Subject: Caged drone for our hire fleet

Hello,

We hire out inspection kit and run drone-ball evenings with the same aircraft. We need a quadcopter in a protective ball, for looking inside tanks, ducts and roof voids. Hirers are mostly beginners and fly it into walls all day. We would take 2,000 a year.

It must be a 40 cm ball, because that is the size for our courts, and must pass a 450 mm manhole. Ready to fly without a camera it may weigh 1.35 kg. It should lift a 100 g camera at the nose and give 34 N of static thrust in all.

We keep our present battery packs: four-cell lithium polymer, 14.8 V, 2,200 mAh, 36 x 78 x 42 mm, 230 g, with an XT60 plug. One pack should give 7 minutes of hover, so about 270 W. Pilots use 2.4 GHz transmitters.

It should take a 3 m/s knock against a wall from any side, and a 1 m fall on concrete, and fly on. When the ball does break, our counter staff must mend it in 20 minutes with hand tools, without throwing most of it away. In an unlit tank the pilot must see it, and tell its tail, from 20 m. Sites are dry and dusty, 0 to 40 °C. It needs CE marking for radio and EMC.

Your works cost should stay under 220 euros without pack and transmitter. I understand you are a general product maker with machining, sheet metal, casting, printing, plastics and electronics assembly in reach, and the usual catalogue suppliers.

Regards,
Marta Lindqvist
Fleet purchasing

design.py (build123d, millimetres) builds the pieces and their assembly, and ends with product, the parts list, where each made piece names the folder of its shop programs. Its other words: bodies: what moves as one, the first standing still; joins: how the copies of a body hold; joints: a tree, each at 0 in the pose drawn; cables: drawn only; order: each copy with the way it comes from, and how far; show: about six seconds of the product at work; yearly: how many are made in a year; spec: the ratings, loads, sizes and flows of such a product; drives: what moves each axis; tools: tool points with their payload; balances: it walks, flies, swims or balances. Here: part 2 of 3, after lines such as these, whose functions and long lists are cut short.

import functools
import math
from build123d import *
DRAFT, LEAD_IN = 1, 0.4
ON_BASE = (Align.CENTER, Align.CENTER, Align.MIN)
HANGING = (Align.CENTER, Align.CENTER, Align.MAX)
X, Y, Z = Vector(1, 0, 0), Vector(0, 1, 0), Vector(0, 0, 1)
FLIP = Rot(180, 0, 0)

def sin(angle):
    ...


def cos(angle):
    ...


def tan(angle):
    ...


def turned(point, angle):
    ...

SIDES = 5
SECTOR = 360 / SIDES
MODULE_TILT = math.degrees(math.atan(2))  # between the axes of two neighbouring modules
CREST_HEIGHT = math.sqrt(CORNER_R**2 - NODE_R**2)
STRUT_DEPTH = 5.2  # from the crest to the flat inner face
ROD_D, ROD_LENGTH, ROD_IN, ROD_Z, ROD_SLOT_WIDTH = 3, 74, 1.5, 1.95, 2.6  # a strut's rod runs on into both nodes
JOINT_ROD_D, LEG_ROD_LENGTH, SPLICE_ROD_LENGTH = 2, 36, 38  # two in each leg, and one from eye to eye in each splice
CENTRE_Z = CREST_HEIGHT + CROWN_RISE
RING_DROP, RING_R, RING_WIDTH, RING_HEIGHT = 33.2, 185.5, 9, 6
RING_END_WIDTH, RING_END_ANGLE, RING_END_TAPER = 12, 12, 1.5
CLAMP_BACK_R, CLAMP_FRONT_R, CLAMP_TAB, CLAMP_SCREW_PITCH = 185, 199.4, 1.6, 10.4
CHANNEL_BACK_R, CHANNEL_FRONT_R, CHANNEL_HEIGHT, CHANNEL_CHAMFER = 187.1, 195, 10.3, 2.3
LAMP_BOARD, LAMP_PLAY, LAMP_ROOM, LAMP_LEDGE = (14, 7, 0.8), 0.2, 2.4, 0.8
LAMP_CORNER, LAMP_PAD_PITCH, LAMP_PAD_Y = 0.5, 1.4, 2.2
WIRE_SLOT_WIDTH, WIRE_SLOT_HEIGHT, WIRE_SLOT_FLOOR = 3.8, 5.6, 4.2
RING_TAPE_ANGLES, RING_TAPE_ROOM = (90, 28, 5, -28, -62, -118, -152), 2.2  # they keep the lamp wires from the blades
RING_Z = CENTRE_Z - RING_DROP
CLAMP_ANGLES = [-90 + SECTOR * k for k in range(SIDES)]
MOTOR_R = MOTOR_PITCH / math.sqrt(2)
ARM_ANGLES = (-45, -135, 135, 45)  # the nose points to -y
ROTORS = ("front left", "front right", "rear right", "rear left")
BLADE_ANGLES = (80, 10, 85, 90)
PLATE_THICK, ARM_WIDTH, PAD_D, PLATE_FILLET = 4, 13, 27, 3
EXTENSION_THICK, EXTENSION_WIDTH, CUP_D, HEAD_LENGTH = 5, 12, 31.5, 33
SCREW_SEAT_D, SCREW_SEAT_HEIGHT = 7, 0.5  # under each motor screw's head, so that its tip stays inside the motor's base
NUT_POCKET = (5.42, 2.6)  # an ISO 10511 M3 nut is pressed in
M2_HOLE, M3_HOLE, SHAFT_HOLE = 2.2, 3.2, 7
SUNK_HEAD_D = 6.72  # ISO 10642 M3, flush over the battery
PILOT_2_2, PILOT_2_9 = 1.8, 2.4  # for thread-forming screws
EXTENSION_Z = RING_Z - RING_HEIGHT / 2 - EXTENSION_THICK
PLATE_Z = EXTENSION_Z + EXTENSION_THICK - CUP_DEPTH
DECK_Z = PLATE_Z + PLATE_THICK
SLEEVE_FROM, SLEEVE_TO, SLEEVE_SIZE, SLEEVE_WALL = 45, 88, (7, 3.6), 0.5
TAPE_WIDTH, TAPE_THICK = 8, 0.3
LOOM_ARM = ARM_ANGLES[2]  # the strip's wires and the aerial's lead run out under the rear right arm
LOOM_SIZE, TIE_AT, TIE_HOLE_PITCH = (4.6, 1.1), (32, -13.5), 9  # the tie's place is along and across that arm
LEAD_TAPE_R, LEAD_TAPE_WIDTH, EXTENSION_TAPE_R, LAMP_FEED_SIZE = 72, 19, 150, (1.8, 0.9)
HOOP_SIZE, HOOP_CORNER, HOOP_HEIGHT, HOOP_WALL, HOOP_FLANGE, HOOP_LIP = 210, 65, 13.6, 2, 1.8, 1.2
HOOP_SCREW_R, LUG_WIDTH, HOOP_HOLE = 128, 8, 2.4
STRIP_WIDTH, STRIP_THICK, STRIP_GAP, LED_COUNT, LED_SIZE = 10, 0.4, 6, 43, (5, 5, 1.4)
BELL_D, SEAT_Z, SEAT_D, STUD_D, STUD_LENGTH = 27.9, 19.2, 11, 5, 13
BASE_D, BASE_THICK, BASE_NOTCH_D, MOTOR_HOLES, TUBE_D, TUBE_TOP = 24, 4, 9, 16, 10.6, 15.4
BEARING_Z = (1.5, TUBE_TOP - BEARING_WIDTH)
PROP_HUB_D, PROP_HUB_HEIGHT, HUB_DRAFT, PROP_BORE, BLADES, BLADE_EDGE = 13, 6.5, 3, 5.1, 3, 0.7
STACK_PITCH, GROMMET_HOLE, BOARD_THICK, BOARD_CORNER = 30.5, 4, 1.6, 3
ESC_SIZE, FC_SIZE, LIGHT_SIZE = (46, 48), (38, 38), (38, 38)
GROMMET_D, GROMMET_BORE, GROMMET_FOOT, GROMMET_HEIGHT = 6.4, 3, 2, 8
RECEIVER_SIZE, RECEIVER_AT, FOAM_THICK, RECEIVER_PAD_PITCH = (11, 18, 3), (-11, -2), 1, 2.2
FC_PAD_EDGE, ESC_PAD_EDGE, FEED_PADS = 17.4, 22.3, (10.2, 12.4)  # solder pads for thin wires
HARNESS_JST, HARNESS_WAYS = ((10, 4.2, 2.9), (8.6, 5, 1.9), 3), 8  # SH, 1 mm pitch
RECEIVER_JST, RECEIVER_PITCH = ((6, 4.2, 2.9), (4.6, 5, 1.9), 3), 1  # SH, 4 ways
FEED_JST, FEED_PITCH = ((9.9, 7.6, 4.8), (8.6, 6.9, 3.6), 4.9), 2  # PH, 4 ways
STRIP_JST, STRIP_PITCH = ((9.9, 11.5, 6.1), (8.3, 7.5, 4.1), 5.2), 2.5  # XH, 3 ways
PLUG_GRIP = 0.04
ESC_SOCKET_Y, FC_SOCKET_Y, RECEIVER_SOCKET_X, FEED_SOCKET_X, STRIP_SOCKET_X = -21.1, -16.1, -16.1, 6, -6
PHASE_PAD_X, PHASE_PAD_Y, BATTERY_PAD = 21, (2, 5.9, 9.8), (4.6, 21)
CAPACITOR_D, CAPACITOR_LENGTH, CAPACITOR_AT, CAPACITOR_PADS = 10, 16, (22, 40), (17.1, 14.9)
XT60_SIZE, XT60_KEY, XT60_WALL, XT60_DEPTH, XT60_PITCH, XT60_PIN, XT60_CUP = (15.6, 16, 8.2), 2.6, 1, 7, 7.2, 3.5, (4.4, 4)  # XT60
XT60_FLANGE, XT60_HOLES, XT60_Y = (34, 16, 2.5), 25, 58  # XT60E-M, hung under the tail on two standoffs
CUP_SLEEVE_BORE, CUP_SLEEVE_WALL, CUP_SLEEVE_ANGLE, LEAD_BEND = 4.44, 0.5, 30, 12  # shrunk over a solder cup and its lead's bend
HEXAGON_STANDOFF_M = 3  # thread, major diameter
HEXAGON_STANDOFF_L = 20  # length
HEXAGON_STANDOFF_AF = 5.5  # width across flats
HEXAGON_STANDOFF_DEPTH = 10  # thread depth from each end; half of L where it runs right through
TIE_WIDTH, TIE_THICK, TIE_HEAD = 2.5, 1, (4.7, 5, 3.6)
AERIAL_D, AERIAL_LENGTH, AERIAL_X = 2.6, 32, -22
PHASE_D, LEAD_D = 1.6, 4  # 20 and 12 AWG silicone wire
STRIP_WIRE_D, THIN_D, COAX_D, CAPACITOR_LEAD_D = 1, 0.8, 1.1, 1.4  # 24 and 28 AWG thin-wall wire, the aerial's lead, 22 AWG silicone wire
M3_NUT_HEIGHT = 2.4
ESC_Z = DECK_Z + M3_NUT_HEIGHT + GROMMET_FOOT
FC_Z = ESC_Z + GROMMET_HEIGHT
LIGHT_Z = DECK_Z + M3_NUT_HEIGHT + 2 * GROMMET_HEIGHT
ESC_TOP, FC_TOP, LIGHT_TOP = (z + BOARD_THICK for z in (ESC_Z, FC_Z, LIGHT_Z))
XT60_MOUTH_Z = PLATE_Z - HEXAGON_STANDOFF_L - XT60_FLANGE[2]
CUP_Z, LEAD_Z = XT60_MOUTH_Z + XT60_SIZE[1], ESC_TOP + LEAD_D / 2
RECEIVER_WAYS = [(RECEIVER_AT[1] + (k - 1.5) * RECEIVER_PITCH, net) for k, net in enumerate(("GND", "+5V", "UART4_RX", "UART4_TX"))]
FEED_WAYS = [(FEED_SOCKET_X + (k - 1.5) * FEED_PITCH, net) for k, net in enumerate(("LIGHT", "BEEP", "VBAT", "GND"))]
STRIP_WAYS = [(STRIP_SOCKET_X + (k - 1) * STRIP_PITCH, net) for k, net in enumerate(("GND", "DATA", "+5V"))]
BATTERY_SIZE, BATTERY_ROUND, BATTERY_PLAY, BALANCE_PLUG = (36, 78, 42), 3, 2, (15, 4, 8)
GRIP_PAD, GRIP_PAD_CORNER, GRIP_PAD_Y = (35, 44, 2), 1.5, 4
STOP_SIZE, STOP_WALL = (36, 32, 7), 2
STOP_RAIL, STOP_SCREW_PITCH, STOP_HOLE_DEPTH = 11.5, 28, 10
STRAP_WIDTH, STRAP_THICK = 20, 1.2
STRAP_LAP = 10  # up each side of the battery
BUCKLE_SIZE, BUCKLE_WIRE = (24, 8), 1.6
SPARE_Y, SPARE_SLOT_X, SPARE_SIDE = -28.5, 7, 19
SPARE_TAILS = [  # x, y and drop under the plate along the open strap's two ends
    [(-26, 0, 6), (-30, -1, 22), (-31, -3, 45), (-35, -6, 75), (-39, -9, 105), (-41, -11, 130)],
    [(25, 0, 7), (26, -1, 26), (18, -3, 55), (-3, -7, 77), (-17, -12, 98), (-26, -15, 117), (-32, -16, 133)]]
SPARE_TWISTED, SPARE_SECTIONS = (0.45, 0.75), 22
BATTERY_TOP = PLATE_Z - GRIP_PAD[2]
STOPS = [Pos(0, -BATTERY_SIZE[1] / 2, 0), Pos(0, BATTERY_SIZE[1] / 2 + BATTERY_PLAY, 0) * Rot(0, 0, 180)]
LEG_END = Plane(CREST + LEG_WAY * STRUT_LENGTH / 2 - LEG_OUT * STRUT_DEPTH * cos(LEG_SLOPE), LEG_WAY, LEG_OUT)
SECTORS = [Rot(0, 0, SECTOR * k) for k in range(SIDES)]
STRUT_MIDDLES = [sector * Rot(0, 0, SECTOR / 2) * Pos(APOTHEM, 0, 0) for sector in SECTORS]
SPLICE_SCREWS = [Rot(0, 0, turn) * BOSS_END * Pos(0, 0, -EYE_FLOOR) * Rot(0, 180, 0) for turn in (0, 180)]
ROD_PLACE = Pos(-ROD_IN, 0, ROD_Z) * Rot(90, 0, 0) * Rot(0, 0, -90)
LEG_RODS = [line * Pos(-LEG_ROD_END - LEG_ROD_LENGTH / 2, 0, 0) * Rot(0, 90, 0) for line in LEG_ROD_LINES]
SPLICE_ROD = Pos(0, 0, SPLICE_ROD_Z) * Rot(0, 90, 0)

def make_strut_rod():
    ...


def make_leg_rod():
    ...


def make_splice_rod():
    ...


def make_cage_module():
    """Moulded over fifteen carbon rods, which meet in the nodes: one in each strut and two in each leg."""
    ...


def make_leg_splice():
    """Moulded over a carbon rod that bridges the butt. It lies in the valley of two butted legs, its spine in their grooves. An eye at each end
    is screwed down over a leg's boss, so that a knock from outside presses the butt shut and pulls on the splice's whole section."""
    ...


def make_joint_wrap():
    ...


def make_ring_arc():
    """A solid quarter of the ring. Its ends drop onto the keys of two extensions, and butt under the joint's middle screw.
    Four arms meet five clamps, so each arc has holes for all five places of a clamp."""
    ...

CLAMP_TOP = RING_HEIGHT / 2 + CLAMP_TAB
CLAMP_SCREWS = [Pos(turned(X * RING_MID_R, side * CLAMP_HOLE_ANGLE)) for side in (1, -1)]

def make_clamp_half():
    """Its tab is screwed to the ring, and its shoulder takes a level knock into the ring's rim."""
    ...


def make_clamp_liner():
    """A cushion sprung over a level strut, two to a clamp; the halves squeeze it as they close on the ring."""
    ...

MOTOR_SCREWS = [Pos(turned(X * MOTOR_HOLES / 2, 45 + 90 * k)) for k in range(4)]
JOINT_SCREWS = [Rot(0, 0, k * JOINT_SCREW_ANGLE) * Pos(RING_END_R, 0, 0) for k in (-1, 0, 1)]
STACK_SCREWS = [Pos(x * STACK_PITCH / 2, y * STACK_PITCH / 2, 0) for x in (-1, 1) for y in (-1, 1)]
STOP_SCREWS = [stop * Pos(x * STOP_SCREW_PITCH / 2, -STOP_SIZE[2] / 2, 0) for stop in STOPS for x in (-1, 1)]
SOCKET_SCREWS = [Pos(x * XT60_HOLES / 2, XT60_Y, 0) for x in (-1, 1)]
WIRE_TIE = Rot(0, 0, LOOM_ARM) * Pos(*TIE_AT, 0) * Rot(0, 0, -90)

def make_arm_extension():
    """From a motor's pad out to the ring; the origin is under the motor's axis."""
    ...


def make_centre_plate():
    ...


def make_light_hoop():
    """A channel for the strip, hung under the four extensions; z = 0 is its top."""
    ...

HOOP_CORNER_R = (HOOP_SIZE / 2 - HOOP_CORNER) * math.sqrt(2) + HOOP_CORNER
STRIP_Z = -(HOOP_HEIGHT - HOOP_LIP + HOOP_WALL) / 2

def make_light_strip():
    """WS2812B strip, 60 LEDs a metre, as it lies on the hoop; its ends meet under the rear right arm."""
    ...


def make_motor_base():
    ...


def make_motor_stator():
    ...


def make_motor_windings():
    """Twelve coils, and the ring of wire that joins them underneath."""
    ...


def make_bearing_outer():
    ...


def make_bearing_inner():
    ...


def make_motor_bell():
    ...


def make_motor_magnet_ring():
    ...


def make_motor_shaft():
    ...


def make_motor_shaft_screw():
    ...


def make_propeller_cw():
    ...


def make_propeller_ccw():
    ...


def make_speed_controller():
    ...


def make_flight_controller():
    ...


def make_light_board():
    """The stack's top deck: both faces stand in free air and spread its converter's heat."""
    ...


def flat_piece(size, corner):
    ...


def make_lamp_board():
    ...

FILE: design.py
def make_foam_tape():
    return flat_piece((*RECEIVER_SIZE[:2], FOAM_THICK), 1)


def make_grip_pad():
    return flat_piece(GRIP_PAD, GRIP_PAD_CORNER)


def make_grommet():
    bore, neck, rim, shoulder = GROMMET_BORE / 2, GROMMET_HOLE / 2, GROMMET_D / 2, GROMMET_FOOT + BOARD_THICK
    with BuildPart() as grommet:
        with BuildSketch(Plane.XZ):
            Polygon((bore, 0), (rim - 0.8, 0), (rim, GROMMET_FOOT / 2), (rim, GROMMET_FOOT), (neck, GROMMET_FOOT), (neck, shoulder),
                    (rim, shoulder), (rim - 0.3, GROMMET_HEIGHT), (bore, GROMMET_HEIGHT), align=None)
        revolve(axis=Axis.Z)
    return grommet.part


def make_receiver():
    """A radio board in a clear sleeve, with its chip and aerial socket."""
    width, length, height = RECEIVER_SIZE
    with BuildPart() as receiver:
        Box(width, length, height / 2, align=ON_BASE)
        Box(width / 2, width / 2, height, align=ON_BASE)
        with Locations((0, length / 3)):
            Cylinder(width / 8, height, align=ON_BASE)
    return receiver.part


def make_aerial():
    with BuildPart() as aerial:
        Box(AERIAL_LENGTH, AERIAL_D, AERIAL_D, align=ON_BASE)
        fillet(aerial.edges().filter_by(Axis.X), AERIAL_D / 4)
    return aerial.part


def plug_end(jst):
    """Where the wires leave a plug, in the coordinates of its socket."""
    socket, plug, depth = jst
    return Vector(0, depth - socket[1] / 2 - plug[1], socket[2] / 2)


def jst_socket(jst):
    """Its mouth faces -y."""
    with BuildPart() as socket:
        Box(*jst[0], align=ON_BASE)
        with Locations(plug_end(jst)):
            Box(*jst[1], align=(Align.CENTER, Align.MIN, Align.CENTER), mode=Mode.SUBTRACT)
    return socket.part


def jst_plug(jst):
    """In the coordinates of its socket."""
    width, length, height = jst[1]
    with BuildPart() as plug:
        with Locations(plug_end(jst)):
            Box(width + PLUG_GRIP, length, height, align=(Align.CENTER, Align.MIN, Align.CENTER))
        chamfer(plug.edges().group_by(Axis.Y)[-1], 0.3)
    return plug.part


def make_harness_socket():
    return jst_socket(HARNESS_JST)


def make_harness_plug():
    return jst_plug(HARNESS_JST)


def make_receiver_socket():
    return jst_socket(RECEIVER_JST)


def make_receiver_plug():
    return jst_plug(RECEIVER_JST)


def make_feed_socket():
    return jst_socket(FEED_JST)


def make_feed_plug():
    return jst_plug(FEED_JST)


def make_strip_socket():
    return jst_socket(STRIP_JST)


def make_strip_plug():
    return jst_plug(STRIP_JST)


def make_capacitor():
    with BuildPart() as capacitor:
        Cylinder(CAPACITOR_D / 2, CAPACITOR_LENGTH, align=ON_BASE)
        fillet(capacitor.edges().filter_by(GeomType.CIRCLE), 0.6)
    return capacitor.part


def xt60_section(inset=0):
    """Two cut corners key the plug. On an XT60 they mark minus: the black leads are at -x, the red ones at the square end."""
    with BuildSketch() as section:
        Rectangle(XT60_SIZE[0] - 2 * inset, XT60_SIZE[2] - 2 * inset)
        chamfer(section.vertices().group_by(Axis.X)[0], XT60_KEY - inset / 2)
    return section.sketch


def make_battery_socket():
    """Its mouth, in the flange at z = 0, faces down; the solder cups stand on top."""
    with BuildPart() as socket:
        with BuildSketch():
            RectangleRounded(*XT60_FLANGE[:2], XT60_FLANGE[1] / 3)
            with GridLocations(XT60_HOLES, 0, 2, 1):
                Circle(M3_HOLE / 2, mode=Mode.SUBTRACT)
        extrude(amount=XT60_FLANGE[2])
        extrude(xt60_section(), XT60_SIZE[1])
        extrude(xt60_section(XT60_WALL), XT60_DEPTH, mode=Mode.SUBTRACT)
        with GridLocations(XT60_PITCH, 0, 2, 1):
            Cylinder(XT60_PIN / 2, XT60_DEPTH, align=ON_BASE)
            with Locations((0, 0, XT60_SIZE[1])):
                Cylinder(XT60_CUP[0] / 2, XT60_CUP[1], align=ON_BASE)
    return socket.part


def make_cup_sleeve():
    """Covers a solder cup from the socket's housing, at z = 0, to well past the start of the lead's insulation."""
    with BuildPart() as sleeve:
        with BuildLine(Plane.YZ):
            rise = Line((0, 0), (0, LEAD_Z - LEAD_BEND - CUP_Z))
            CenterArc((-LEAD_BEND, rise.length), LEAD_BEND, 0, CUP_SLEEVE_ANGLE)
        with BuildSketch():
            Circle(CUP_SLEEVE_BORE / 2 + CUP_SLEEVE_WALL)
            Circle(CUP_SLEEVE_BORE / 2, mode=Mode.SUBTRACT)
        sweep()
    return sleeve.part


def make_battery_plug():
    """In the coordinates of its socket."""
    with BuildPart() as plug:
        extrude(xt60_section(), -XT60_SIZE[1] / 2)
        extrude(xt60_section(XT60_WALL), XT60_DEPTH)
        with GridLocations(XT60_PITCH, 0, 2, 1):
            Cylinder(XT60_PIN / 2, XT60_DEPTH, align=ON_BASE, mode=Mode.SUBTRACT)
    return plug.part


def make_hexagon_standoff_standoff():
    up = (Align.CENTER, Align.CENTER, Align.MIN)
    with BuildPart() as standoff:
        Cylinder(0.59 * HEXAGON_STANDOFF_AF, HEXAGON_STANDOFF_L, align=up)
        chamfer(standoff.edges().filter_by(GeomType.CIRCLE), 0.08 * HEXAGON_STANDOFF_AF)  # turned ends, which cut the hexagon's corners
        with BuildSketch():
            RegularPolygon(HEXAGON_STANDOFF_AF / 2, 6, major_radius=False, rotation=30)
        extrude(amount=HEXAGON_STANDOFF_L, mode=Mode.INTERSECT)
        with Locations((0, 0, 0), (0, 0, HEXAGON_STANDOFF_L - HEXAGON_STANDOFF_DEPTH)):
            Cylinder(HEXAGON_STANDOFF_M / 2, HEXAGON_STANDOFF_DEPTH, align=up, mode=Mode.SUBTRACT)  # threads, at their major diameter
    return standoff.part


def band(corners, thick, width):
    """A tape, tie or strap drawn round these corners (x, z); its width lies along y."""
    with BuildPart() as loop:
        with BuildSketch(Plane.XZ):
            Polygon(*corners, align=None)
            offset(amount=thick)
            Polygon(*corners, align=None, mode=Mode.SUBTRACT)
        extrude(amount=width / 2, both=True)
    return loop.part


def both_sides(half):
    return [*half, *[(-x, z) for x, z in half[::-1]]]


def make_wire_tie():
    """Through two holes in the plate, over the strip's wires and the aerial's lead; z = 0 is the plate's top."""
    side = (TIE_HOLE_PITCH - TIE_THICK) / 2
    with BuildPart() as tie:
        add(band(both_sides([(side, -PLATE_THICK), (side, 0), (LOOM_SIZE[0] / 2, LOOM_SIZE[1])]), TIE_THICK, TIE_WIDTH))
        with Locations((side, 0, 0)):
            Box(*TIE_HEAD, align=(Align.MIN, Align.CENTER, Align.MIN))
    return tie.part


def make_wire_sleeve():
    with BuildPart() as sleeve:
        with BuildSketch(Plane.YZ), Locations((0, SLEEVE_SIZE[1] / 2)):
            SlotOverall(*SLEEVE_SIZE)
            SlotOverall(*[size - 2 * SLEEVE_WALL for size in SLEEVE_SIZE], mode=Mode.SUBTRACT)
        extrude(amount=SLEEVE_TO - SLEEVE_FROM)
    return sleeve.part


def make_arm_tape():
    return band(both_sides([(ARM_WIDTH / 2, -PLATE_THICK), (ARM_WIDTH / 2, 0), (SLEEVE_SIZE[0] / 2, SLEEVE_SIZE[1])]), TAPE_THICK, TAPE_WIDTH)


def make_lead_tape():
    """Holds four wires under an arm, and is folded over the arm's edges up to the sleeve; z = 0 is the arm's top."""
    half = [(LOOM_SIZE[0] / 2, -PLATE_THICK - LOOM_SIZE[1]), (ARM_WIDTH / 2, -PLATE_THICK), (ARM_WIDTH / 2, 0)]
    with BuildPart() as tape:
        add(band(both_sides(half), TAPE_THICK, LEAD_TAPE_WIDTH))
        Box(SLEEVE_SIZE[0], LEAD_TAPE_WIDTH, TAPE_THICK, align=ON_BASE, mode=Mode.SUBTRACT)
    return tape.part


def make_extension_tape():
    """Holds the lamps' two wires under an extension; z = 0 is its underside."""
    half = [(LAMP_FEED_SIZE[0] / 2, -LAMP_FEED_SIZE[1]), (EXTENSION_WIDTH / 2, 0), (EXTENSION_WIDTH / 2, EXTENSION_THICK)]
    return band(both_sides(half), TAPE_THICK, TAPE_WIDTH)


def make_ring_tape():
    inner = RING_R - RING_WIDTH
    half = [(RING_R, RING_HEIGHT / 2), (inner, RING_HEIGHT / 2), (inner - RING_TAPE_ROOM, RING_HEIGHT / 4)]
    return band([*half, *[(x, -z) for x, z in half[::-1]]], TAPE_THICK, TAPE_WIDTH)


def make_battery():
    """Four pouch cells in a black sleeve; the balance plug is tucked against the rear end, under the stop. z = 0 is the top."""
    with BuildPart() as battery:
        Box(*BATTERY_SIZE, align=HANGING)
        fillet(battery.edges(), BATTERY_ROUND)
        with Locations((BALANCE_PLUG[0] / 2, (BATTERY_SIZE[1] + BALANCE_PLUG[1]) / 2, BATTERY_ROUND - BATTERY_SIZE[2])):
            Box(*BALANCE_PLUG, align=ON_BASE)
    return battery.part


def make_battery_stop():
    """A truss under the plate, one at each end of the battery. Its top edge is y = 0, and z = 0 the face that the battery bears on."""
    width, height, depth = STOP_SIZE
    side, foot, rail = width / 2 - STOP_WALL, STOP_WALL - height, -STOP_RAIL
    with BuildPart() as stop:
        with BuildSketch() as plan:
            Rectangle(width, height, align=(Align.CENTER, Align.MAX))
            fillet(plan.vertices().group_by(Axis.Y)[0], STOP_WALL)
        extrude(amount=depth, taper=DRAFT / 2)
        with BuildSketch() as windows:
            Polygon((side, rail), (1.5 * STOP_WALL, rail), (side, foot + STOP_WALL), align=None)
            mirror(about=Plane.YZ)
            Polygon((0, rail), (STOP_WALL / 2 - side, foot), (side - STOP_WALL / 2, foot), align=None)
            with Locations((0, rail / 2)):
                Rectangle(STOP_SCREW_PITCH - depth, STOP_RAIL - 2 * STOP_WALL)
            fillet(windows.vertices(), STOP_WALL / 2)
        extrude(amount=depth, dir=Z, taper=-DRAFT / 2, mode=Mode.SUBTRACT)
        add(stop_holes(), mode=Mode.SUBTRACT)
    return stop.part


def stop_holes():
    with BuildPart() as holes:
        with BuildSketch(Plane.XZ), Locations((0, STOP_SIZE[2] / 2)), GridLocations(STOP_SCREW_PITCH, 0, 2, 1):
            Circle(PILOT_2_9 / 2)
        extrude(amount=STOP_HOLE_DEPTH, taper=DRAFT / 2)
    return holes.part


STRAP_DROP = PLATE_THICK + GRIP_PAD[2] + BATTERY_SIZE[2]
STRAP_BUCKLE = Pos(BATTERY_SIZE[0] / 2 + STRAP_THICK, 0, BATTERY_SIZE[2] / 2 - STRAP_DROP) * Plane.YZ.location


def strap_eye():
    """The end of a strap, folded round one bar of its buckle and sewn; in the buckle's coordinates."""
    with BuildPart() as eye:
        with BuildSketch(Plane.YZ), Locations(((BUCKLE_WIRE - BUCKLE_SIZE[1]) / 2, BUCKLE_WIRE / 2)):
            RectangleRounded(BUCKLE_WIRE + 1.5 * STRAP_THICK, BUCKLE_WIRE + 1.5 * STRAP_THICK, STRAP_THICK)
            Rectangle(BUCKLE_WIRE, BUCKLE_WIRE, mode=Mode.SUBTRACT)
        extrude(amount=STRAP_WIDTH / 2 + STRAP_THICK / 4, both=True)
    return eye.part


def make_battery_strap():
    """Closed round the plate and the battery, its end lapped underneath; z = 0 is the plate's top."""
    with BuildSketch() as load:
        Rectangle(BATTERY_SIZE[0], STRAP_DROP, align=(Align.CENTER, Align.MAX))
        fillet(load.vertices().group_by(Axis.Y)[0], BATTERY_ROUND)
    with BuildPart() as strap:
        with BuildSketch(Plane.XZ):
            offset(load.sketch, 2 * STRAP_THICK, mode=Mode.ADD)
            with Locations((0, STRAP_LAP)):
                Rectangle(2 * BATTERY_SIZE[0], 2 * STRAP_DROP, mode=Mode.SUBTRACT)
            offset(load.sketch, STRAP_THICK, mode=Mode.ADD)
            add(load.sketch, mode=Mode.SUBTRACT)
        extrude(amount=STRAP_WIDTH / 2, both=True)
        add(STRAP_BUCKLE * strap_eye())
    return strap.part


def spare_tail(way, rows):
    """The sections of one hanging end of the open strap, which twists to face forward."""
    points = [(way * SPARE_SIDE, 0, -STRAP_THICK / 2), *[(x, y, -drop) for x, y, drop in rows]]
    spine = Edge.make_spline(points, [X * way, (Vector(points[-1]) - Vector(points[-2])).normalized()], scale=False)
    sections = []
    for k in range(SPARE_SECTIONS + 1):
        share = k / SPARE_SECTIONS
        ahead, twist = spine % share, 90 * sin(90 * min(share / SPARE_TWISTED[way > 0], 1)) ** 2
        flat = ahead.cross(Y).normalized()
        sections.append(Plane(spine @ share, flat.cross(ahead) * cos(twist) + flat * sin(twist), ahead))
    return sections


SPARE_BUCKLE = spare_tail(-1, SPARE_TAILS[0])[-1].location * Pos(0, -BUCKLE_WIRE / 2, (BUCKLE_SIZE[1] + STRAP_THICK) / 2) * Rot(-90, 0, 0) * Rot(0, 0, 180)


def webbing(sections):
    """A length of strap through these sections, ruled between its four edges."""
    corners = [(x * STRAP_WIDTH / 2, y * STRAP_THICK / 2) for x, y in ((1, 1), (-1, 1), (-1, -1), (1, -1))]
    edges = [Edge.make_spline([plane.from_local_coords(corner) for plane in sections], parameters=list(range(len(sections)))) for corner in corners]
    sides = [Face.make_surface_from_curves(a, b) for a, b in zip(edges, edges[1:] + edges[:1])]
    ends = [Face(Wire.make_polygon([edge @ end for edge in edges])) for end in (0, 1)]
    return Solid(Shell(sides + ends)).fix()

def make_spare_strap():
    """Threaded through the nose and hanging open; z = 0 is the plate's underside."""
    inner, outer, top = SPARE_SLOT_X - STRAP_THICK / 2, SPARE_SLOT_X + STRAP_THICK / 2, PLATE_THICK + STRAP_THICK
    with BuildPart() as saddle:
        with BuildSketch(Plane.XZ):
            Polygon((0, PLATE_THICK), (inner, PLATE_THICK), (inner, -STRAP_THICK), (SPARE_SIDE, -STRAP_THICK),
                    (SPARE_SIDE, 0), (outer, 0), (outer, top), (0, top), align=None)
            mirror(about=Plane.YZ)
        extrude(amount=STRAP_WIDTH / 2, both=True)
    tails = [webbing(spare_tail(way, rows)) for way, rows in zip((-1, 1), SPARE_TAILS)]
    with BuildPart() as strap:
        add(saddle.part.solid().fuse(*tails, glue=True))
        add(SPARE_BUCKLE * strap_eye())
    return strap.part


def make_buckle():
    """Lies against its strap, on z = 0."""
    with BuildPart() as buckle:
        with BuildSketch():
            RectangleRounded(*BUCKLE_SIZE, BUCKLE_WIRE)
            Rectangle(*[size - 2 * BUCKLE_WIRE for size in BUCKLE_SIZE], mode=Mode.SUBTRACT)
        extrude(amount=BUCKLE_WIRE)
    return buckle.part


def make_screw(d, length, head_d, head_height, round_head=False, point=0):
    with BuildPart() as screw:
        Cylinder(head_d / 2, head_height, align=ON_BASE)
        fillet(screw.edges().sort_by(Axis.Z)[-1], head_height * (0.8 if round_head else 0.1))
        with BuildSketch(Plane.XY.offset(head_height)):
            RegularPolygon(d / 3, 6, major_radius=False)
        extrude(amount=-head_height / 2, mode=Mode.SUBTRACT)
        Cylinder(d / 2, length, align=HANGING)
        chamfer(screw.edges().sort_by(Axis.Z)[0], d * (0.3 if point else 0.1))
    return screw.part


def make_sunk_screw(d, length, head_d):
    with BuildPart() as screw:
        Cone(d / 2, head_d / 2, (head_d - d) / 2, align=HANGING)
        Cylinder(d / 2, length, align=HANGING)
        chamfer(screw.edges().sort_by(Axis.Z)[0], d / 10)
        with BuildSketch():
            RegularPolygon(d / 3, 6, major_radius=False)
        extrude(amount=-d / 3, mode=Mode.SUBTRACT)
    return screw.part


def make_nut(d, flats, height, collar=0):
    with BuildPart() as nut:
        with BuildSketch():
            RegularPolygon(flats / 2, 6, major_radius=False)
        extrude(amount=height)
        if collar:
            Cylinder(flats * 0.47, height + collar, align=ON_BASE)
            fillet(nut.edges().sort_by(Axis.Z)[-1], collar / 3)
        Hole(d / 2)
    return nut.part


# Where the copies stand. Six modules make the upper cage, the last of them the white tail; the lower cage is the same upside down.
UPPER_TURNS = [Rot(0, 0, 90), *[Rot(0, 0, 90 + SECTOR * k) * Rot(0, MODULE_TILT, 0) * Rot(0, 0, 180) for k in range(SIDES)]]
MODULE_TURNS = [*[FLIP * turn for turn in UPPER_TURNS], *UPPER_TURNS[2:], *UPPER_TURNS[:2]]
MODULES = [Pos(0, 0, CENTRE_Z) * turn * Pos(0, 0, CREST_HEIGHT - STRUT_DEPTH) for turn in MODULE_TURNS]
LEG_ENDS = [(k, module * sector * LEG_END.location) for k, module in enumerate(MODULES) for sector in SECTORS]
LEG_JOINTS = [(a, b, here) for a, here in LEG_ENDS for b, there in LEG_ENDS if a < b and (here.position - there.position).length < 1]
ARMS = [Rot(0, 0, angle) for angle in ARM_ANGLES]
MOTORS = [arm * Pos(MOTOR_R, 0, DECK_Z) for arm in ARMS]
PROPELLERS = [Pos(motor.position + Z * (SEAT_Z + PROP_HUB_HEIGHT / 2)) * Rot(0, 0, angle) for motor, angle in zip(MOTORS, BLADE_ANGLES)]
CLAMPS = [Rot(0, 0, angle) * Pos(0, 0, RING_Z) for angle in CLAMP_ANGLES]
HARNESS = [Pos(0, ESC_SOCKET_Y, ESC_TOP), Pos(0, FC_SOCKET_Y, FC_TOP)]
RECEIVER_SOCKET = Pos(RECEIVER_SOCKET_X, RECEIVER_AT[1], FC_TOP) * Rot(0, 0, -90)
FEED_SOCKET, STRIP_SOCKET = (Pos(x, (LIGHT_SIZE[1] - jst[0][1]) / 2, LIGHT_TOP) * Rot(0, 0, 180)
                             for x, jst in ((FEED_SOCKET_X, FEED_JST), (STRIP_SOCKET_X, STRIP_JST)))
SPARE_STRAP = Pos(0, SPARE_Y, PLATE_Z)

if __name__ == "__main__":
    module, splice, wrap = make_cage_module(), make_leg_splice(), make_joint_wrap()
    rod, leg_rod, splice_rod = make_strut_rod(), make_leg_rod(), make_splice_rod()
    arc, extension, clamp, lamp = make_ring_arc(), make_arm_extension(), make_clamp_half(), make_lamp_board()
    base, stator, windings, bell = make_motor_base(), make_motor_stator(), make_motor_windings(), make_motor_bell()
    magnets, shaft, keeper = make_motor_magnet_ring(), make_motor_shaft(), make_motor_shaft_screw()
    outer_ring, inner_ring = make_bearing_outer(), make_bearing_inner()
    clockwise, anticlockwise = make_propeller_cw(), make_propeller_ccw()
    grommet, socket, plug = make_grommet(), make_harness_socket(), make_harness_plug()
    sleeve, arm_tape, ring_tape, buckle, liner = make_wire_sleeve(), make_arm_tape(), make_ring_tape(), make_buckle(), make_clamp_liner()
    stop, standoff = make_battery_stop(), make_hexagon_standoff_standoff()
    motor_screw, ring_screw, socket_screw = (make_screw(3, length, 5.7, 1.65, round_head=True) for length in (12, 14, 8))
    clamp_screw, stack_screw = make_screw(2, 12, 3.8, 2), make_sunk_screw(3, 30, SUNK_HEAD_D)
    hoop_screw, stop_screw = make_screw(2.2, 6.5, 4.2, 1.8, True, True), make_screw(2.9, 13, 5.5, 2.4, True, True)
    splice_screw, cup_sleeve = make_screw(2, 6, 3.8, 1.66, True, True), make_cup_sleeve()
    m2_locknut, m3_nut = make_nut(2, 4, 1.6, 0.6), make_nut(3, 5.5, M3_NUT_HEIGHT)
    m3_locknut, propeller_nut = make_nut(3, 5.5, M3_NUT_HEIGHT, 1.6), make_nut(5, 8, 4.7, 1.5)
    assembly = Compound(children=[
        Pos(0, 0, PLATE_Z) * make_centre_plate(),  # Centre plate-1
        *[place * module for place in MODULES[:-1]],  # Cage module
        MODULES[-1] * module,  # Tail module-1
        *[place * middle * ROD_PLACE * rod for place in MODULES for middle in STRUT_MIDDLES],  # Strut rod
        *[place * sector * spot * leg_rod for place in MODULES for sector in SECTORS for spot in LEG_RODS],  # Leg rod
        *[place * splice for _, _, place in LEG_JOINTS],  # Leg splice
        *[place * SPLICE_ROD * splice_rod for _, _, place in LEG_JOINTS],  # Splice rod
        *[place * spot * splice_screw for _, _, place in LEG_JOINTS for spot in SPLICE_SCREWS],  # Splice screw
        *[place * wrap for _, _, place in LEG_JOINTS],  # Joint wrap
        *[arm * Rot(0, 0, 45) * Pos(0, 0, RING_Z) * arc for arm in ARMS],  # Ring arc
        *[arm * Pos(MOTOR_R, 0, EXTENSION_Z) * extension for arm in ARMS],  # Arm extension
        *[arm * place * Pos(0, 0, RING_Z + RING_HEIGHT / 2) * ring_screw for arm in ARMS for place in JOINT_SCREWS],  # Ring screw
        *[arm * place * Pos(0, 0, EXTENSION_Z + NUT_POCKET[1]) * Rot(180, 0, 30) * m3_locknut for arm in ARMS for place in JOINT_SCREWS],  # Ring nut
        *[place * turn * clamp for turn in (FLIP, Rot()) for place in CLAMPS],  # Clamp half
        *[place * Pos(0, side * CLAMP_SCREW_PITCH / 2, 0) * liner for place in CLAMPS for side in (1, -1)],  # Clamp liner
        *[place * Pos(CHANNEL_FRONT_R + LAMP_PLAY, 0, 0) * Plane.YZ.location * lamp for place in CLAMPS],  # Lamp board
        *[place * spot * Pos(0, 0, CLAMP_TOP) * clamp_screw for place in CLAMPS for spot in CLAMP_SCREWS],  # Clamp screw
        *[place * spot * Pos(0, 0, -CLAMP_TOP) * FLIP * m2_locknut for place in CLAMPS for spot in CLAMP_SCREWS],  # Clamp nut
        *[Rot(0, 0, angle) * Pos(0, 0, RING_Z) * ring_tape for angle in RING_TAPE_ANGLES],  # Ring tape
        *[place * base for place in MOTORS],  # Motor base
        *[place * stator for place in MOTORS],  # Motor stator
        *[place * windings for place in MOTORS],  # Motor windings
        *[place * Pos(0, 0, z) * outer_ring for place in MOTORS for z in BEARING_Z],  # Motor bearing outer ring
        *[place * Pos(0, 0, z) * inner_ring for place in MOTORS for z in BEARING_Z],  # Motor bearing inner ring
        *[place * bell for place in MOTORS],  # Motor bell
        *[place * magnets for place in MOTORS],  # Motor magnet ring
        *[place * shaft for place in MOTORS],  # Motor shaft
        *[place * keeper for place in MOTORS],  # Motor shaft screw
        *[place * spot * Pos(0, 0, EXTENSION_Z - SCREW_SEAT_HEIGHT - DECK_Z) * FLIP * motor_screw for place in MOTORS for spot in MOTOR_SCREWS],  # Motor screw
        *[place * clockwise for place in PROPELLERS[0::2]],  # Clockwise propeller
        *[place * anticlockwise for place in PROPELLERS[1::2]],  # Anticlockwise propeller
        *[place * Pos(0, 0, PROP_HUB_HEIGHT / 2) * propeller_nut for place in PROPELLERS],  # Propeller nut
        *[arm * Pos(SLEEVE_FROM, 0, DECK_Z) * sleeve for arm in ARMS],  # Wire sleeve
        *[arm * Pos(SLEEVE_FROM + TAPE_WIDTH / 2, 0, DECK_Z) * Rot(0, 0, 90) * arm_tape for arm in ARMS],  # Arm tape
        Pos(0, 0, DECK_Z) * WIRE_TIE * make_wire_tie(),  # Wire tie-1
        Rot(0, 0, LOOM_ARM) * Pos(LEAD_TAPE_R, 0, DECK_Z) * Rot(0, 0, 90) * make_lead_tape(),  # Lead tape-1
        Rot(0, 0, LOOM_ARM) * Pos(EXTENSION_TAPE_R, 0, EXTENSION_Z) * Rot(0, 0, 90) * make_extension_tape(),  # Extension tape-1
        Pos(0, 0, EXTENSION_Z) * make_light_hoop(),  # Light hoop-1
        Pos(0, 0, EXTENSION_Z) * make_light_strip(),  # Light strip-1
        *[arm * Pos(HOOP_SCREW_R, 0, EXTENSION_Z - HOOP_WALL) * FLIP * hoop_screw for arm in ARMS],  # Hoop screw
        *[place * Pos(0, 0, PLATE_Z) * FLIP * stack_screw for place in STACK_SCREWS],  # Stack screw
        *[place * Pos(0, 0, DECK_Z) * m3_nut for place in STACK_SCREWS],  # Stack nut
        *[place * Pos(0, 0, z - GROMMET_FOOT) * grommet for z in (ESC_Z, FC_Z) for place in STACK_SCREWS],  # Grommet
        Pos(0, 0, ESC_Z) * make_speed_controller(),  # Speed controller-1
        Pos(0, 0, FC_Z) * make_flight_controller(),  # Flight controller-1
        *[place * socket for place in HARNESS],  # Harness socket
        *[place * plug for place in HARNESS],  # Harness plug
        RECEIVER_SOCKET * make_receiver_socket(),  # Receiver socket-1
        RECEIVER_SOCKET * make_receiver_plug(),  # Receiver plug-1
        Pos(0, 0, LIGHT_Z) * make_light_board(),  # Light board-1
        FEED_SOCKET * make_feed_socket(),  # Feed socket-1
        FEED_SOCKET * make_feed_plug(),  # Feed plug-1
        STRIP_SOCKET * make_strip_socket(),  # Strip socket-1
        STRIP_SOCKET * make_strip_plug(),  # Strip plug-1
        *[place * Pos(0, 0, LIGHT_TOP) * m3_locknut for place in STACK_SCREWS],  # Stack locknut
        Pos(*RECEIVER_AT, LIGHT_TOP) * make_foam_tape(),  # Foam tape-1
        Pos(*RECEIVER_AT, LIGHT_TOP + FOAM_THICK) * make_receiver(),  # Receiver-1
        Pos(AERIAL_X, HOOP_SIZE / 2, EXTENSION_Z) * make_aerial(),  # Aerial-1
        Pos(*CAPACITOR_AT, DECK_Z + CAPACITOR_D / 2) * Rot(-90, 0, 0) * make_capacitor(),  # Capacitor-1
        Pos(0, XT60_Y, XT60_MOUTH_Z) * make_battery_socket(),  # Battery socket-1
        *[Pos(side * XT60_PITCH / 2, XT60_Y, CUP_Z) * cup_sleeve for side in (1, -1)],  # Cup sleeve
        Pos(0, XT60_Y, XT60_MOUTH_Z) * make_battery_plug(),  # Battery plug-1
        *[place * Pos(0, 0, PLATE_Z - HEXAGON_STANDOFF_L) * standoff for place in SOCKET_SCREWS],  # Socket standoff
        *[place * end * socket_screw for end in (Pos(0, 0, DECK_Z), Pos(0, 0, XT60_MOUTH_Z) * FLIP) for place in SOCKET_SCREWS],  # Socket screw
        Pos(0, GRIP_PAD_Y, BATTERY_TOP) * make_grip_pad(),  # Grip pad-1
        Pos(0, 0, BATTERY_TOP) * make_battery(),  # Battery-1
        *[place * Pos(0, 0, PLATE_Z) * Rot(90, 0, 0) * stop for place in STOPS],  # Battery stop
        *[place * Pos(0, 0, DECK_Z) * stop_screw for place in STOP_SCREWS],  # Stop screw
        Pos(0, 0, DECK_Z) * make_battery_strap(),  # Battery strap-1
        Pos(0, 0, DECK_Z) * STRAP_BUCKLE * buckle,  # Strap buckle-1
        SPARE_STRAP * make_spare_strap(),  # Spare strap-1
        SPARE_STRAP * SPARE_BUCKLE * buckle,  # Spare buckle-1
    ])


def cable(d, finish, *corners):
    """A wire along a polygon whose corners are rounded as widely as its sides allow."""
    points = [Vector(corner) for corner in corners]
    sides = [b - a for a, b in zip(points, points[1:])]
    turns = [0, *[tan(a.get_angle(b) / 2) for a, b in zip(sides, sides[1:])], 0]
    room = [side.length / (a + b or 1) for side, a, b in zip(sides, turns, turns[1:])]
    runs = [0, *[turn * min(a, b) for turn, a, b in zip(turns[1:], room, room[1:])], 0]
    through = []
    for start, side, after, before in zip(points, sides, runs, runs[1:]):
        way = side.normalized()
        for at in (start + way * after, start + side - way * before):
            if not through or (at - through[-1][0]).length > d / 10:
                through.append((at, way))
    return {"d": d, "finish": finish + " rubber", "through": [["frame", [round(v, 2) for v in at], [round(v, 3) for v in way]] for at, way in through]}


def phase_wires(sx, sy):
    """From a motor's windings along its arm to three side pads of the speed controller."""
    for k, pad_y in zip((1, 0, -1), PHASE_PAD_Y):
        aside, low, high, x = k * 1.7, DECK_Z + SLEEVE_SIZE[1] / 2, ESC_TOP + PHASE_D / 2, ESC_SIZE[0] / 2 + 6.6 + k * 1.9
        corners = [turned((MOTOR_R - 9.4, -aside, DECK_Z + 3.7), 45), turned((MOTOR_R - 13, -aside, low), 45),
                   turned((MOTOR_R - 17, -aside, low), 45), turned((SLEEVE_FROM + 0.5, -aside, low), 45),
                   Vector(x, x - aside * math.sqrt(2), low), Vector(x, pad_y, high), Vector(PHASE_PAD_X, pad_y, high)]
        yield cable(PHASE_D, "black", *[(sx * p.X, sy * p.Y, p.Z) for p in corners])


def battery_wires():
    (pad_x, pad_y), (cap_x, cap_y) = BATTERY_PAD, CAPACITOR_AT
    plug_z, under = XT60_MOUTH_Z - XT60_SIZE[1] / 2, BATTERY_TOP - BATTERY_SIZE[2]
    for side, finish in ((1, "red"), (-1, "black")):
        x, y, low = side * XT60_PITCH / 2, XT60_Y - 2 * LEAD_BEND, under - 2 * LEAD_BEND
        yield cable(LEAD_D, finish, (side * pad_x, pad_y, LEAD_Z), (x, XT60_Y, LEAD_Z),
                    (x, XT60_Y, LEAD_Z - LEAD_BEND), (x, XT60_Y, CUP_Z + XT60_CUP[1] / 2))
        yield cable(LEAD_D, finish, (x, XT60_Y, plug_z), (x, XT60_Y, low), (x, y, low), (x, y, under))
    # The balance lead's five wires are drawn as one
    x, y = BALANCE_PLUG[0] - 4, (BATTERY_SIZE[1] + BALANCE_PLUG[1]) / 2
    yield cable(1.2, "white", (x, y - 8, under), (x, y - 8, under - 10), (x, y, under - 10), (x, y, under + BATTERY_ROUND))
    # The capacitor lies on the plate and the speed controller floats, so two stranded leads with a slack bend join them.
    # The can's legs are cut short, soldered to these and sleeved; leg and lead are drawn as one
    for x, finish, leg in zip(CAPACITOR_PADS, ("red", "black"), (2.5, -2.5)):
        low, high = DECK_Z + CAPACITOR_D / 2, ESC_TOP + 3.5 * CAPACITOR_LEAD_D
        yield cable(CAPACITOR_LEAD_D, finish, (cap_x + leg, cap_y, low), (cap_x + leg, cap_y - 5, low),
                    (x, ESC_PAD_EDGE + 7, high), (x, ESC_PAD_EDGE, high), (x, ESC_PAD_EDGE, ESC_TOP))


def wires_leave(socket, jst):
    return (socket * Pos(plug_end(jst))).position


def loom(lane):
    """One of four lanes side by side: down behind the stack, through the tie, over the plate's edge and under the arm through its tape."""
    aside, (tie, beside), half = (lane - 1.5) * (LOOM_SIZE[0] - LOOM_SIZE[1]) / 3, TIE_AT, LEAD_TAPE_WIDTH / 2
    on, under, turn = DECK_Z + LOOM_SIZE[1] / 2, PLATE_Z - LOOM_SIZE[1] / 2, -aside / 2
    corners = [(tie - 5.5, beside + aside, on + 13), *[(tie + run, beside + aside, on) for run in (-5.5, -TIE_WIDTH / 2, 8, 12)],
               (tie + 20 + turn, beside + aside, under - 0.5), (LEAD_TAPE_R - half - 3 + turn, aside, under),
               *[(LEAD_TAPE_R + run, aside, under) for run in (-half, half, half + 2)]]
    return [turned(corner, LOOM_ARM) for corner in corners]


def signal_wires():
    low, high = (wires_leave(socket, HARNESS_JST) for socket in HARNESS)
    for k, finish in enumerate(("red", "black", "white", "yellow", "blue", "orange", "white", "grey")):
        x, front = k - (HARNESS_WAYS - 1) / 2, low.Y - GROMMET_HEIGHT / 2
        yield cable(THIN_D, finish, (x, low.Y, low.Z), (x, front, low.Z), (x, front, high.Z), (x, high.Y, high.Z))
    plug, (x, y), base = wires_leave(RECEIVER_SOCKET, RECEIVER_JST), RECEIVER_AT, LIGHT_TOP + FOAM_THICK
    for k, ((way, _), finish) in enumerate(zip(RECEIVER_WAYS, ("black", "red", "white", "yellow"))):
        pad, high, out = y + (k - 1.5) * RECEIVER_PAD_PITCH, base + RECEIVER_SIZE[2] / 4, plug.X - 4
        yield cable(THIN_D, finish, (x - RECEIVER_SIZE[0] / 2, pad, high), (out, pad, high), (out, way, plug.Z), (plug.X, way, plug.Z))
    run, over, low = loom(0), LIGHT_TOP + STRIP_JST[0][2] + COAX_D, EXTENSION_Z + AERIAL_D / 2
    start = Vector(x, y + RECEIVER_SIZE[1] / 3, base + RECEIVER_SIZE[2] + COAX_D / 2)
    yield cable(COAX_D, "black", start, (x, start.Y + 3, over), (run[0].X, run[0].Y, over), *run[1:-1], run[-1] + turned(X * 2, LOOM_ARM),
                (AERIAL_X, HOOP_SIZE / 2 - 12, low), (AERIAL_X, (HOOP_SIZE - AERIAL_D) / 2, low))


def light_wires():
    plug, low = wires_leave(FEED_SOCKET, FEED_JST), FC_TOP + THIN_D / 2
    for (x, _), finish in zip(FEED_WAYS, ("yellow", "orange")):
        yield cable(THIN_D, finish, (x, plug.Y, plug.Z), (x, plug.Y + 4, plug.Z), (x, plug.Y + 4, low), (x, FC_PAD_EDGE, low))
    for (x, _), pad, finish in zip(FEED_WAYS[2:], FEED_PADS, ("red", "black")):
        yield cable(STRIP_WIRE_D, finish, (x, plug.Y, plug.Z), (x, plug.Y + 4, plug.Z), (x, plug.Y + 4, plug.Z - 6),
                    (pad, ESC_PAD_EDGE, ESC_TOP + 4), (pad, ESC_PAD_EDGE, ESC_TOP))
    plug, under = wires_leave(STRIP_SOCKET, STRIP_JST), EXTENSION_Z - HOOP_HEIGHT - STRIP_WIRE_D
    pad = HOOP_CORNER_R + STRIP_THICK
    for lane, (x, _) in enumerate(STRIP_WAYS[::-1], 1):
        run, aside, level = loom(lane), -STRIP_GAP / 2 - 0.5 - 1.1 * (3 - lane), EXTENSION_Z + STRIP_Z
        ends = (HOOP_CORNER_R - 14, aside, under), (pad + 6, aside, under), (pad + 6, aside, level), (pad, aside, level)
        yield cable(STRIP_WIRE_D, "black", (x, plug.Y, plug.Z), (x, run[0].Y - 1.5, plug.Z), *run, *[turned(p, LOOM_ARM) for p in ends])


def beside_ring(angle, k):
    """How far from the ball's axis the inner (k = 0) or the outer wire of a pair lies along the ring's inner face."""
    widened = abs(angle % 90 - 45) <= RING_END_ANGLE
    return RING_R - (RING_END_WIDTH + THIN_D / 2 if widened else RING_WIDTH) - 1.4 + 0.9 * k


def into_lamp(angle, side, k):
    """Over the ring and the strut, through the clamp's slot, and down behind the lamp board into a hole of its own."""
    aside, hole, over = side * (0.45 + 0.9 * k), side * (0.5 + k) * LAMP_PAD_PITCH, RING_Z + WIRE_SLOT_HEIGHT - 0.6
    heel, board = beside_ring(angle, k) - 4, CHANNEL_FRONT_R + LAMP_PLAY
    corners = [(heel, aside, over), (RING_R - RING_WIDTH, aside, over), (board - 3.7, aside, over),
               (board - 1.4, hole, RING_Z + LAMP_PAD_Y), (board, hole, RING_Z + LAMP_PAD_Y)]
    return [turned(corner, angle) for corner in corners]


def lamp_wires():
    """A pair of wires from the strip's far end under an extension to the nearest lamp, and on along the ring from lamp to lamp."""
    chain, pad = [round(CLAMP_ANGLES[3] - SECTOR * n) for n in range(SIDES)], HOOP_CORNER_R + STRIP_THICK
    for k in range(2):
        low, aside, under, lane = EXTENSION_Z + STRIP_Z, STRIP_GAP / 2 + 1 + k, EXTENSION_Z - LAMP_FEED_SIZE[1] / 2, (k - 0.5) * LAMP_FEED_SIZE[1]
        feed = [(pad, aside, low), (pad + 10, aside, low), (EXTENSION_TAPE_R - 7, lane, under), (EXTENSION_TAPE_R + 8 + k, lane, under),
                (EXTENSION_TAPE_R + 10 + k, -12, under)]
        yield cable(THIN_D, "black", *[turned(p, LOOM_ARM) for p in feed], *into_lamp(chain[0], 1, k))
        for start, end in zip(chain, chain[1:]):
            run = [turned((beside_ring(a, k), 0, RING_Z), a) for a in range(start - 6, end + 5, -3)]
            yield cable(THIN_D, "black", *into_lamp(start, -1, k)[::-1], *run, *into_lamp(end, 1, k))


def copies(piece, count, first=1):
    return [f"{piece}-{k}" for k in range(first, first + count)]


def put(what, way=None, travel=30, **more):
    return {"put": [what] if isinstance(what, str) else what, **({"from": list(way), "travel": travel} if way else {}), **more}


MODULE_NAMES = [*copies("Cage module", 11), "Tail module-1"]
MODULE_RODS = [copies("Strut rod", SIDES, SIDES * k + 1) + copies("Leg rod", 2 * SIDES, 2 * SIDES * k + 1) for k in range(12)]
STATORS = [[f"Motor {part}-{k + 1}" for part in ("base", "stator", "windings")] + copies("Motor bearing outer ring", 2, 2 * k + 1) for k in range(4)]
BELLS = [[f"Motor {part}-{k + 1}" for part in ("bell", "magnet ring", "shaft", "shaft screw")] + copies("Motor bearing inner ring", 2, 2 * k + 1) for k in range(4)]
PROPELLER_NAMES = ["Clockwise propeller-1", "Anticlockwise propeller-1", "Clockwise propeller-2", "Anticlockwise propeller-2"]


def arc_at(angle):
    """The number of the ring arc that lies at this angle."""
    return next(n for n, start in enumerate(ARM_ANGLES, 1) if (angle - start) % 360 < 90)


def splice_group(n):
    # Both steps happen in the mould: the rod is laid in, and the splice is moulded round it
    return {"group": f"splice {n}", "steps": [put(f"Splice rod-{n}"), put(f"Leg splice-{n}", Plane(LEG_JOINTS[n - 1][2]).z_dir)]}


def module_group(k):
    """On the bench, a module takes the splices for the neighbours that come after it."""
    axis, joints = Plane(MODULES[k]).z_dir, {n: Plane(place) for n, (a, _, place) in enumerate(LEG_JOINTS, 1) if a == k}
    splices = [put(f"@splice {n}", -plane.z_dir, 15) for n, plane in joints.items()]
    screws = [put([f"Splice screw-{2 * n - 1}" for n in joints], -axis, 15)] if joints else []
    # The first two steps happen in the mould: the rods are laid in, and the module is moulded round them
    return {"group": f"module {k + 1}", "steps": [put(MODULE_RODS[k]), put(MODULE_NAMES[k], axis), *splices, *screws]}


def module_steps(k):
    """A module comes along its axis, and its bosses seat in the eyes of the splices that wait for it. These are screwed from inside, and wrapped."""
    axis, joints = Plane(MODULES[k]).z_dir, [n for n, (_, b, _) in enumerate(LEG_JOINTS, 1) if b == k]
    return [put(f"@module {k + 1}", axis, 60), put([f"Splice screw-{2 * n}" for n in joints], -axis, 15),
            put([f"Joint wrap-{n}" for n in joints], in_place="wound")]


def clamp_steps(k):
    """One clamp at a time: its lower half is pressed onto the ring by its peg, and screwed to the upper."""
    return [put(f"@lower clamp {k + 1}", path=[[0, 0, -10], list(turned(X * 40, CLAMP_ANGLES[k]))]), put(copies("Clamp screw", 2, 2 * k + 1), Z, 60)]


def arm_steps(k):
    """An extension hangs on its pegs under a pad, and the motor is screwed down through both."""
    return [put(f"@extension {k + 1}", -Z), put(STATORS[k] + BELLS[k], Z, 50), put(copies("Motor screw", 4, 4 * k + 1), -Z)]


def board_group(name, board, sockets, grommets=()):
    return {"group": name, "steps": [put(board), put(sockets, Z), *([put(grommets, Z)] if grommets else [])]}


MOTOR = "brushless outrunner motor 2207, 1960 KV, 16.8 V, 40 A, shaft M5, magnets N52H"

STRAP, SPARE = "hook-and-loop battery strap 20 x 250 with buckle", "hook-and-loop battery strap 20 x 350 with buckle"
PROPELLER = "propeller 5.1 x 4.3 inch, three blades, bore 5"
RED, BLACK, BLUE, IVORY = "#e3271c plastic", "#1c1c1e plastic", "#2a63d8 plastic", "#efe9d8 plastic"


def made(folder, material, finish):
    return {"folder": folder, "material": material, "finish": finish}


def bought(name, material, finish, grams, **more):
    return {"bought": name, "material": material, "finish": finish, "grams": grams, **more}


def black(standard):
    return {"bought": standard, "finish": "blackened steel"}


product = {
    "name": "Cm, caged quadcopter",
    "yearly": 2000,
    "pieces": {
        "Cage module": made("cage_module", "PC", RED),
        "Tail module": made("cage_module", "PC", "#f1eeea plastic"),
        "Leg splice": made("leg_splice", "PC", RED),
        "Ring arc": made("ring_arc", "PA6-GF30", BLACK),
        "Arm extension": made("arm_extension", "PA6-GF30", BLACK),
        "Centre plate": made("centre_plate", "aluminium 7075-T6", "black anodised"),
        "Clamp half": made("clamp_half", "PC", "#eee4e0 plastic"),
        "Clamp liner": made("clamp_liner", "silicone", "#eee4e0 rubber"),
        "Light hoop": made("light_hoop", "PA6", "#ecebe8 plastic"),
        "Battery stop": made("battery_stop", "PA6-GF30", "#2c2c2e plastic"),
        "Grip pad": made("grip_pad", "rubber EPDM", "black rubber"),
        "Speed controller": made("speed_controller", "FR4", "#17181a plastic"),
        "Flight controller": made("flight_controller", "FR4", "#17181a plastic"),
        "Light board": made("light_board", "FR4", "#17181a plastic"),
        "Lamp board": made("lamp_board", "FR4", "white plastic"),
        "Clockwise propeller": bought(f"{PROPELLER}, clockwise", "PC", BLUE, 4),
        "Anticlockwise propeller": bought(f"{PROPELLER}, anticlockwise", "PC", BLUE, 4),
        "Grommet": bought("damping grommet M3 x 8 for a 4 mm board hole", "silicone", "#6a2fa0 rubber", 0.2),
        # The rods are sanded, so that the plastic keys into them, and are of a resin that bears the melt's heat
        "Strut rod": bought(f"pultruded carbon fibre rod {ROD_D} x {ROD_LENGTH}", "carbon fibre", BLACK, 0.8),
        "Leg rod": bought(f"pultruded carbon fibre rod {JOINT_ROD_D} x {LEG_ROD_LENGTH}", "carbon fibre", BLACK, 0.17),
        "Splice rod": bought(f"pultruded carbon fibre rod {JOINT_ROD_D} x {SPLICE_ROD_LENGTH}", "carbon fibre", BLACK, 0.18),
        # The tape is colourless and shows the colour of the legs under it
        "Joint wrap": bought("clear adhesive tape 36 mm, three turns", "PET", "#e63b30 clear", 0.3, flexible=True),
        "Motor base": bought(MOTOR, "aluminium 7075", "black anodised", 4.6, threads=[
            {"male": False, "d": 3, "pitch": 0.5, "from": list(spot.position), "to": list(spot.position + Z * BASE_THICK)} for spot in MOTOR_SCREWS]),
        "Motor stator": bought(MOTOR, "electrical steel", "steel", 7.5),
        "Motor windings": bought(MOTOR, "copper", "copper", 5.1),
        "Motor bearing outer ring": bought(MOTOR, "bearing steel", "steel", 0.6),
        "Motor bearing inner ring": bought(MOTOR, "bearing steel", "steel", 0.4),
        "Motor bell": bought(MOTOR, "aluminium 7075", "black anodised", 3.1),
        "Motor magnet ring": bought(MOTOR, "steel and NdFeB", "blackened steel", 8.4),
        "Motor shaft": bought(MOTOR, "titanium", "blackened steel", 2, threads=[
            {"male": True, "d": STUD_D, "pitch": 0.8, "from": [0, 0, SEAT_Z], "to": [0, 0, SEAT_Z + STUD_LENGTH]}]),
        "Motor shaft screw": bought(MOTOR, "steel", "steel", 0.3),
        "Light strip": bought("LED strip WS2812B, 5 V, 60 LEDs a metre, 10 mm, self-adhesive", "flexible circuit", "#dcd8d2 plastic", 13, flexible=True),
        "Receiver": bought("radio receiver 2.4 GHz, 5 V, 11 x 18", "FR4", "#d9d4c4 plastic", 1),
        "Aerial": bought("dipole aerial 2.4 GHz with U.FL lead", "PVC", BLACK, 1),
        "Foam tape": bought("double-sided foam tape pad 11 x 18 x 1", "foam", "grey rubber", 0.1),
        "Harness socket": bought("JST SH socket SM08B-SRSS-TB, 8 ways, 1 A", "PA9T", IVORY, 0.2),
        "Harness plug": bought("JST SH plug SHR-08V-S-B, 8 ways, 1 A", "PBT", "white plastic", 0.1),
        "Receiver socket": bought("JST SH socket SM04B-SRSS-TB, 4 ways, 1 A", "PA9T", IVORY, 0.1),
        "Receiver plug": bought("JST SH plug SHR-04V-S-B, 4 ways, 1 A", "PBT", "white plastic", 0.1),
        "Feed socket": bought("JST PH socket S4B-PH-K-S, 4 ways, 2 A", "PA66", IVORY, 0.3),
        "Feed plug": bought("JST PH plug PHR-4, 4 ways, 2 A", "PA66", "white plastic", 0.2),
        "Strip socket": bought("JST XH socket S3B-XH-A, 3 ways, 3 A", "PA66", IVORY, 0.4),
        "Strip plug": bought("JST XH plug XHP-3, 3 ways, 3 A", "PA66", "white plastic", 0.3),
        "Capacitor": bought("electrolytic capacitor 470 uF 35 V, low ESR, 10 x 16", "aluminium", BLACK, 2.2),
        "Battery socket": bought("XT60E-M flanged connector, male, 60 A, 120 A peak", "PA66 and brass", "#e8b417 plastic", 5),
        "Battery plug": bought("XT60 connector, female, 60 A, 120 A peak", "PA66 and brass", "#e8b417 plastic", 3.5),
        "Battery": bought("lithium polymer flight battery 4S, 14.8 V, 2200 mAh, 95C, with balance lead", "lithium polymer", BLACK, 230),
        "Socket standoff": bought("hexagon standoff M3 x 20, female-female, 5.5 across flats, brass", "brass", "brass", 3.52, threads=[
            {"male": False, "d": 3, "pitch": 0.5, "from": [0, 0, end], "to": [0, 0, HEXAGON_STANDOFF_DEPTH]} for end in (0, HEXAGON_STANDOFF_L)]),
        "Wire tie": bought("cable tie 2.5 x 100, nylon, 80 N", "pa66", BLACK, 0.3, flexible=True),
        "Wire sleeve": bought("heat-shrink sleeve 6 mm", "polyolefin", "#7c1622 plastic", 0.4, flexible=True),
        "Cup sleeve": bought("heat-shrink sleeve 6 mm, adhesive-lined, 13 mm long", "polyolefin", BLACK, 0.1, flexible=True),
        "Arm tape": bought("cloth adhesive tape 8 mm", "fabric", "#55595e fabric", 0.1, flexible=True),
        "Ring tape": bought("cloth adhesive tape 8 mm", "fabric", "#1c1c1e fabric", 0.1, flexible=True),
        "Extension tape": bought("cloth adhesive tape 8 mm", "fabric", "#1c1c1e fabric", 0.1, flexible=True),
        "Lead tape": bought("cloth adhesive tape 19 mm", "fabric", "#1c1c1e fabric", 0.1, flexible=True),
        # A strap's free end runs through its buckle and is pulled back on itself; it is drawn as a plain lap
        "Battery strap": bought(STRAP, "fabric", "#141414 fabric", 3.5),
        "Strap buckle": bought(STRAP, "steel", "steel", 1.2),
        "Spare strap": bought(SPARE, "fabric", "#141414 fabric", 5),
        "Spare buckle": bought(SPARE, "steel", "steel", 1.2),
        "Ring screw": black("ISO7380 M3x14"),
        "Ring nut": black("ISO10511 M3"),
        "Motor screw": black("ISO7380 M3x12"),  # set with threadlocker; a longer one would cut the windings
        "Propeller nut": black("ISO7040 M5"),
        "Clamp screw": {"bought": "ISO4762 M2x12"},
        "Clamp nut": {"bought": "ISO10511 M2"},
        "Splice screw": {"bought": "TAPPING 2x6"},  # sunk in the splices' eyes
        "Hoop screw": {"bought": "TAPPING 2.2x6.5"},
        "Stop screw": black("TAPPING 2.9x13"),
        "Socket screw": black("ISO7380 M3x8"),  # set with threadlocker
        "Stack screw": black("ISO10642 M3x30"),
        "Stack nut": black("ISO4032 M3"),  # set with threadlocker, before the boards go on
        "Stack locknut": {"bought": "ISO10511 M3"},  # run down only until the grommets are snug, so that the gyro floats
    },
    "bodies": {"frame": ["Centre plate-1"],
               **{f"{name} rotor": [*BELLS[k], PROPELLER_NAMES[k], f"Propeller nut-{k + 1}"] for k, name in enumerate(ROTORS)}},
    "joins": [
        *[[name, rod, "overmould"] for name, rods in zip(MODULE_NAMES, MODULE_RODS) for rod in rods],
        *[[f"Leg splice-{n}", f"Splice rod-{n}", "overmould"] for n in range(1, len(LEG_JOINTS) + 1)],
        *[[f"Ring nut-{n + 1}", f"Arm extension-{n // 3 + 1}", "press"] for n in range(12)],
        *[[f"Clamp nut-{n + 1}", f"Clamp half-{n // 2 + 1}", "press"] for n in range(2 * SIDES)],
        *[[f"Clamp half-{first + k}", f"Ring arc-{arc_at(angle)}", "press"] for k, angle in enumerate(CLAMP_ANGLES) for first in (1, SIDES + 1)],
        *[[f"Lamp board-{n}", f"Clamp half-{SIDES + n}", "glue"] for n in range(1, SIDES + 1)],
        *[[f"Cup sleeve-{n}", "Battery socket-1", "glue"] for n in (1, 2)],
        *[[f"Joint wrap-{n}", other, "glue"] for n, (a, b, _) in enumerate(LEG_JOINTS, 1) for other in (MODULE_NAMES[a], MODULE_NAMES[b], f"Leg splice-{n}")],
        *[[f"Arm tape-{n}", other, "glue"] for n in range(1, 5) for other in ("Centre plate-1", f"Wire sleeve-{n}")],
        *[[f"Ring tape-{n}", f"Ring arc-{arc_at(angle)}", "glue"] for n, angle in enumerate(RING_TAPE_ANGLES, 1)],
        *[[f"Clamp half-{first + n // 2}", f"Clamp liner-{n + 1}", "clamp"] for n in range(2 * SIDES) for first in (1, SIDES + 1)],
        ["Light strip-1", "Light hoop-1", "glue"], ["Aerial-1", "Light hoop-1", "glue"],
        ["Foam tape-1", "Light board-1", "glue"], ["Foam tape-1", "Receiver-1", "glue"],
        ["Harness socket-1", "Speed controller-1", "solder"], ["Harness socket-2", "Flight controller-1", "solder"],
        ["Receiver socket-1", "Flight controller-1", "solder"], ["Feed socket-1", "Light board-1", "solder"], ["Strip socket-1", "Light board-1", "solder"],
        # The plugs hold by their sprung contacts and friction ribs, and pull out by hand
        *[[f"{name} plug-{n}", f"{name} socket-{n}", "press"]
          for name, n in (("Harness", 1), ("Harness", 2), ("Receiver", 1), ("Feed", 1), ("Strip", 1), ("Battery", 1))],
        ["Grip pad-1", "Centre plate-1", "glue"], ["Capacitor-1", "Centre plate-1", "glue"],
        ["Wire tie-1", "Centre plate-1", "tie"], ["Lead tape-1", "Centre plate-1", "glue"], ["Extension tape-1", "Arm extension-3", "glue"],
        # The straps close by hook and loop. The spare is only threaded through its slots, and is closed or drawn out before flight
        ["Battery strap-1", "Centre plate-1", "tie"], ["Battery strap-1", "Battery-1", "tie"], ["Spare strap-1", "Centre plate-1", "tie"],
    ],
    "joints": [{"name": name, "type": "hinge", "on": "frame", "moves": f"{name} rotor", "at": list(motor.position), "axis": [0, 0, 1]}
               for name, motor in zip(ROTORS, MOTORS)],
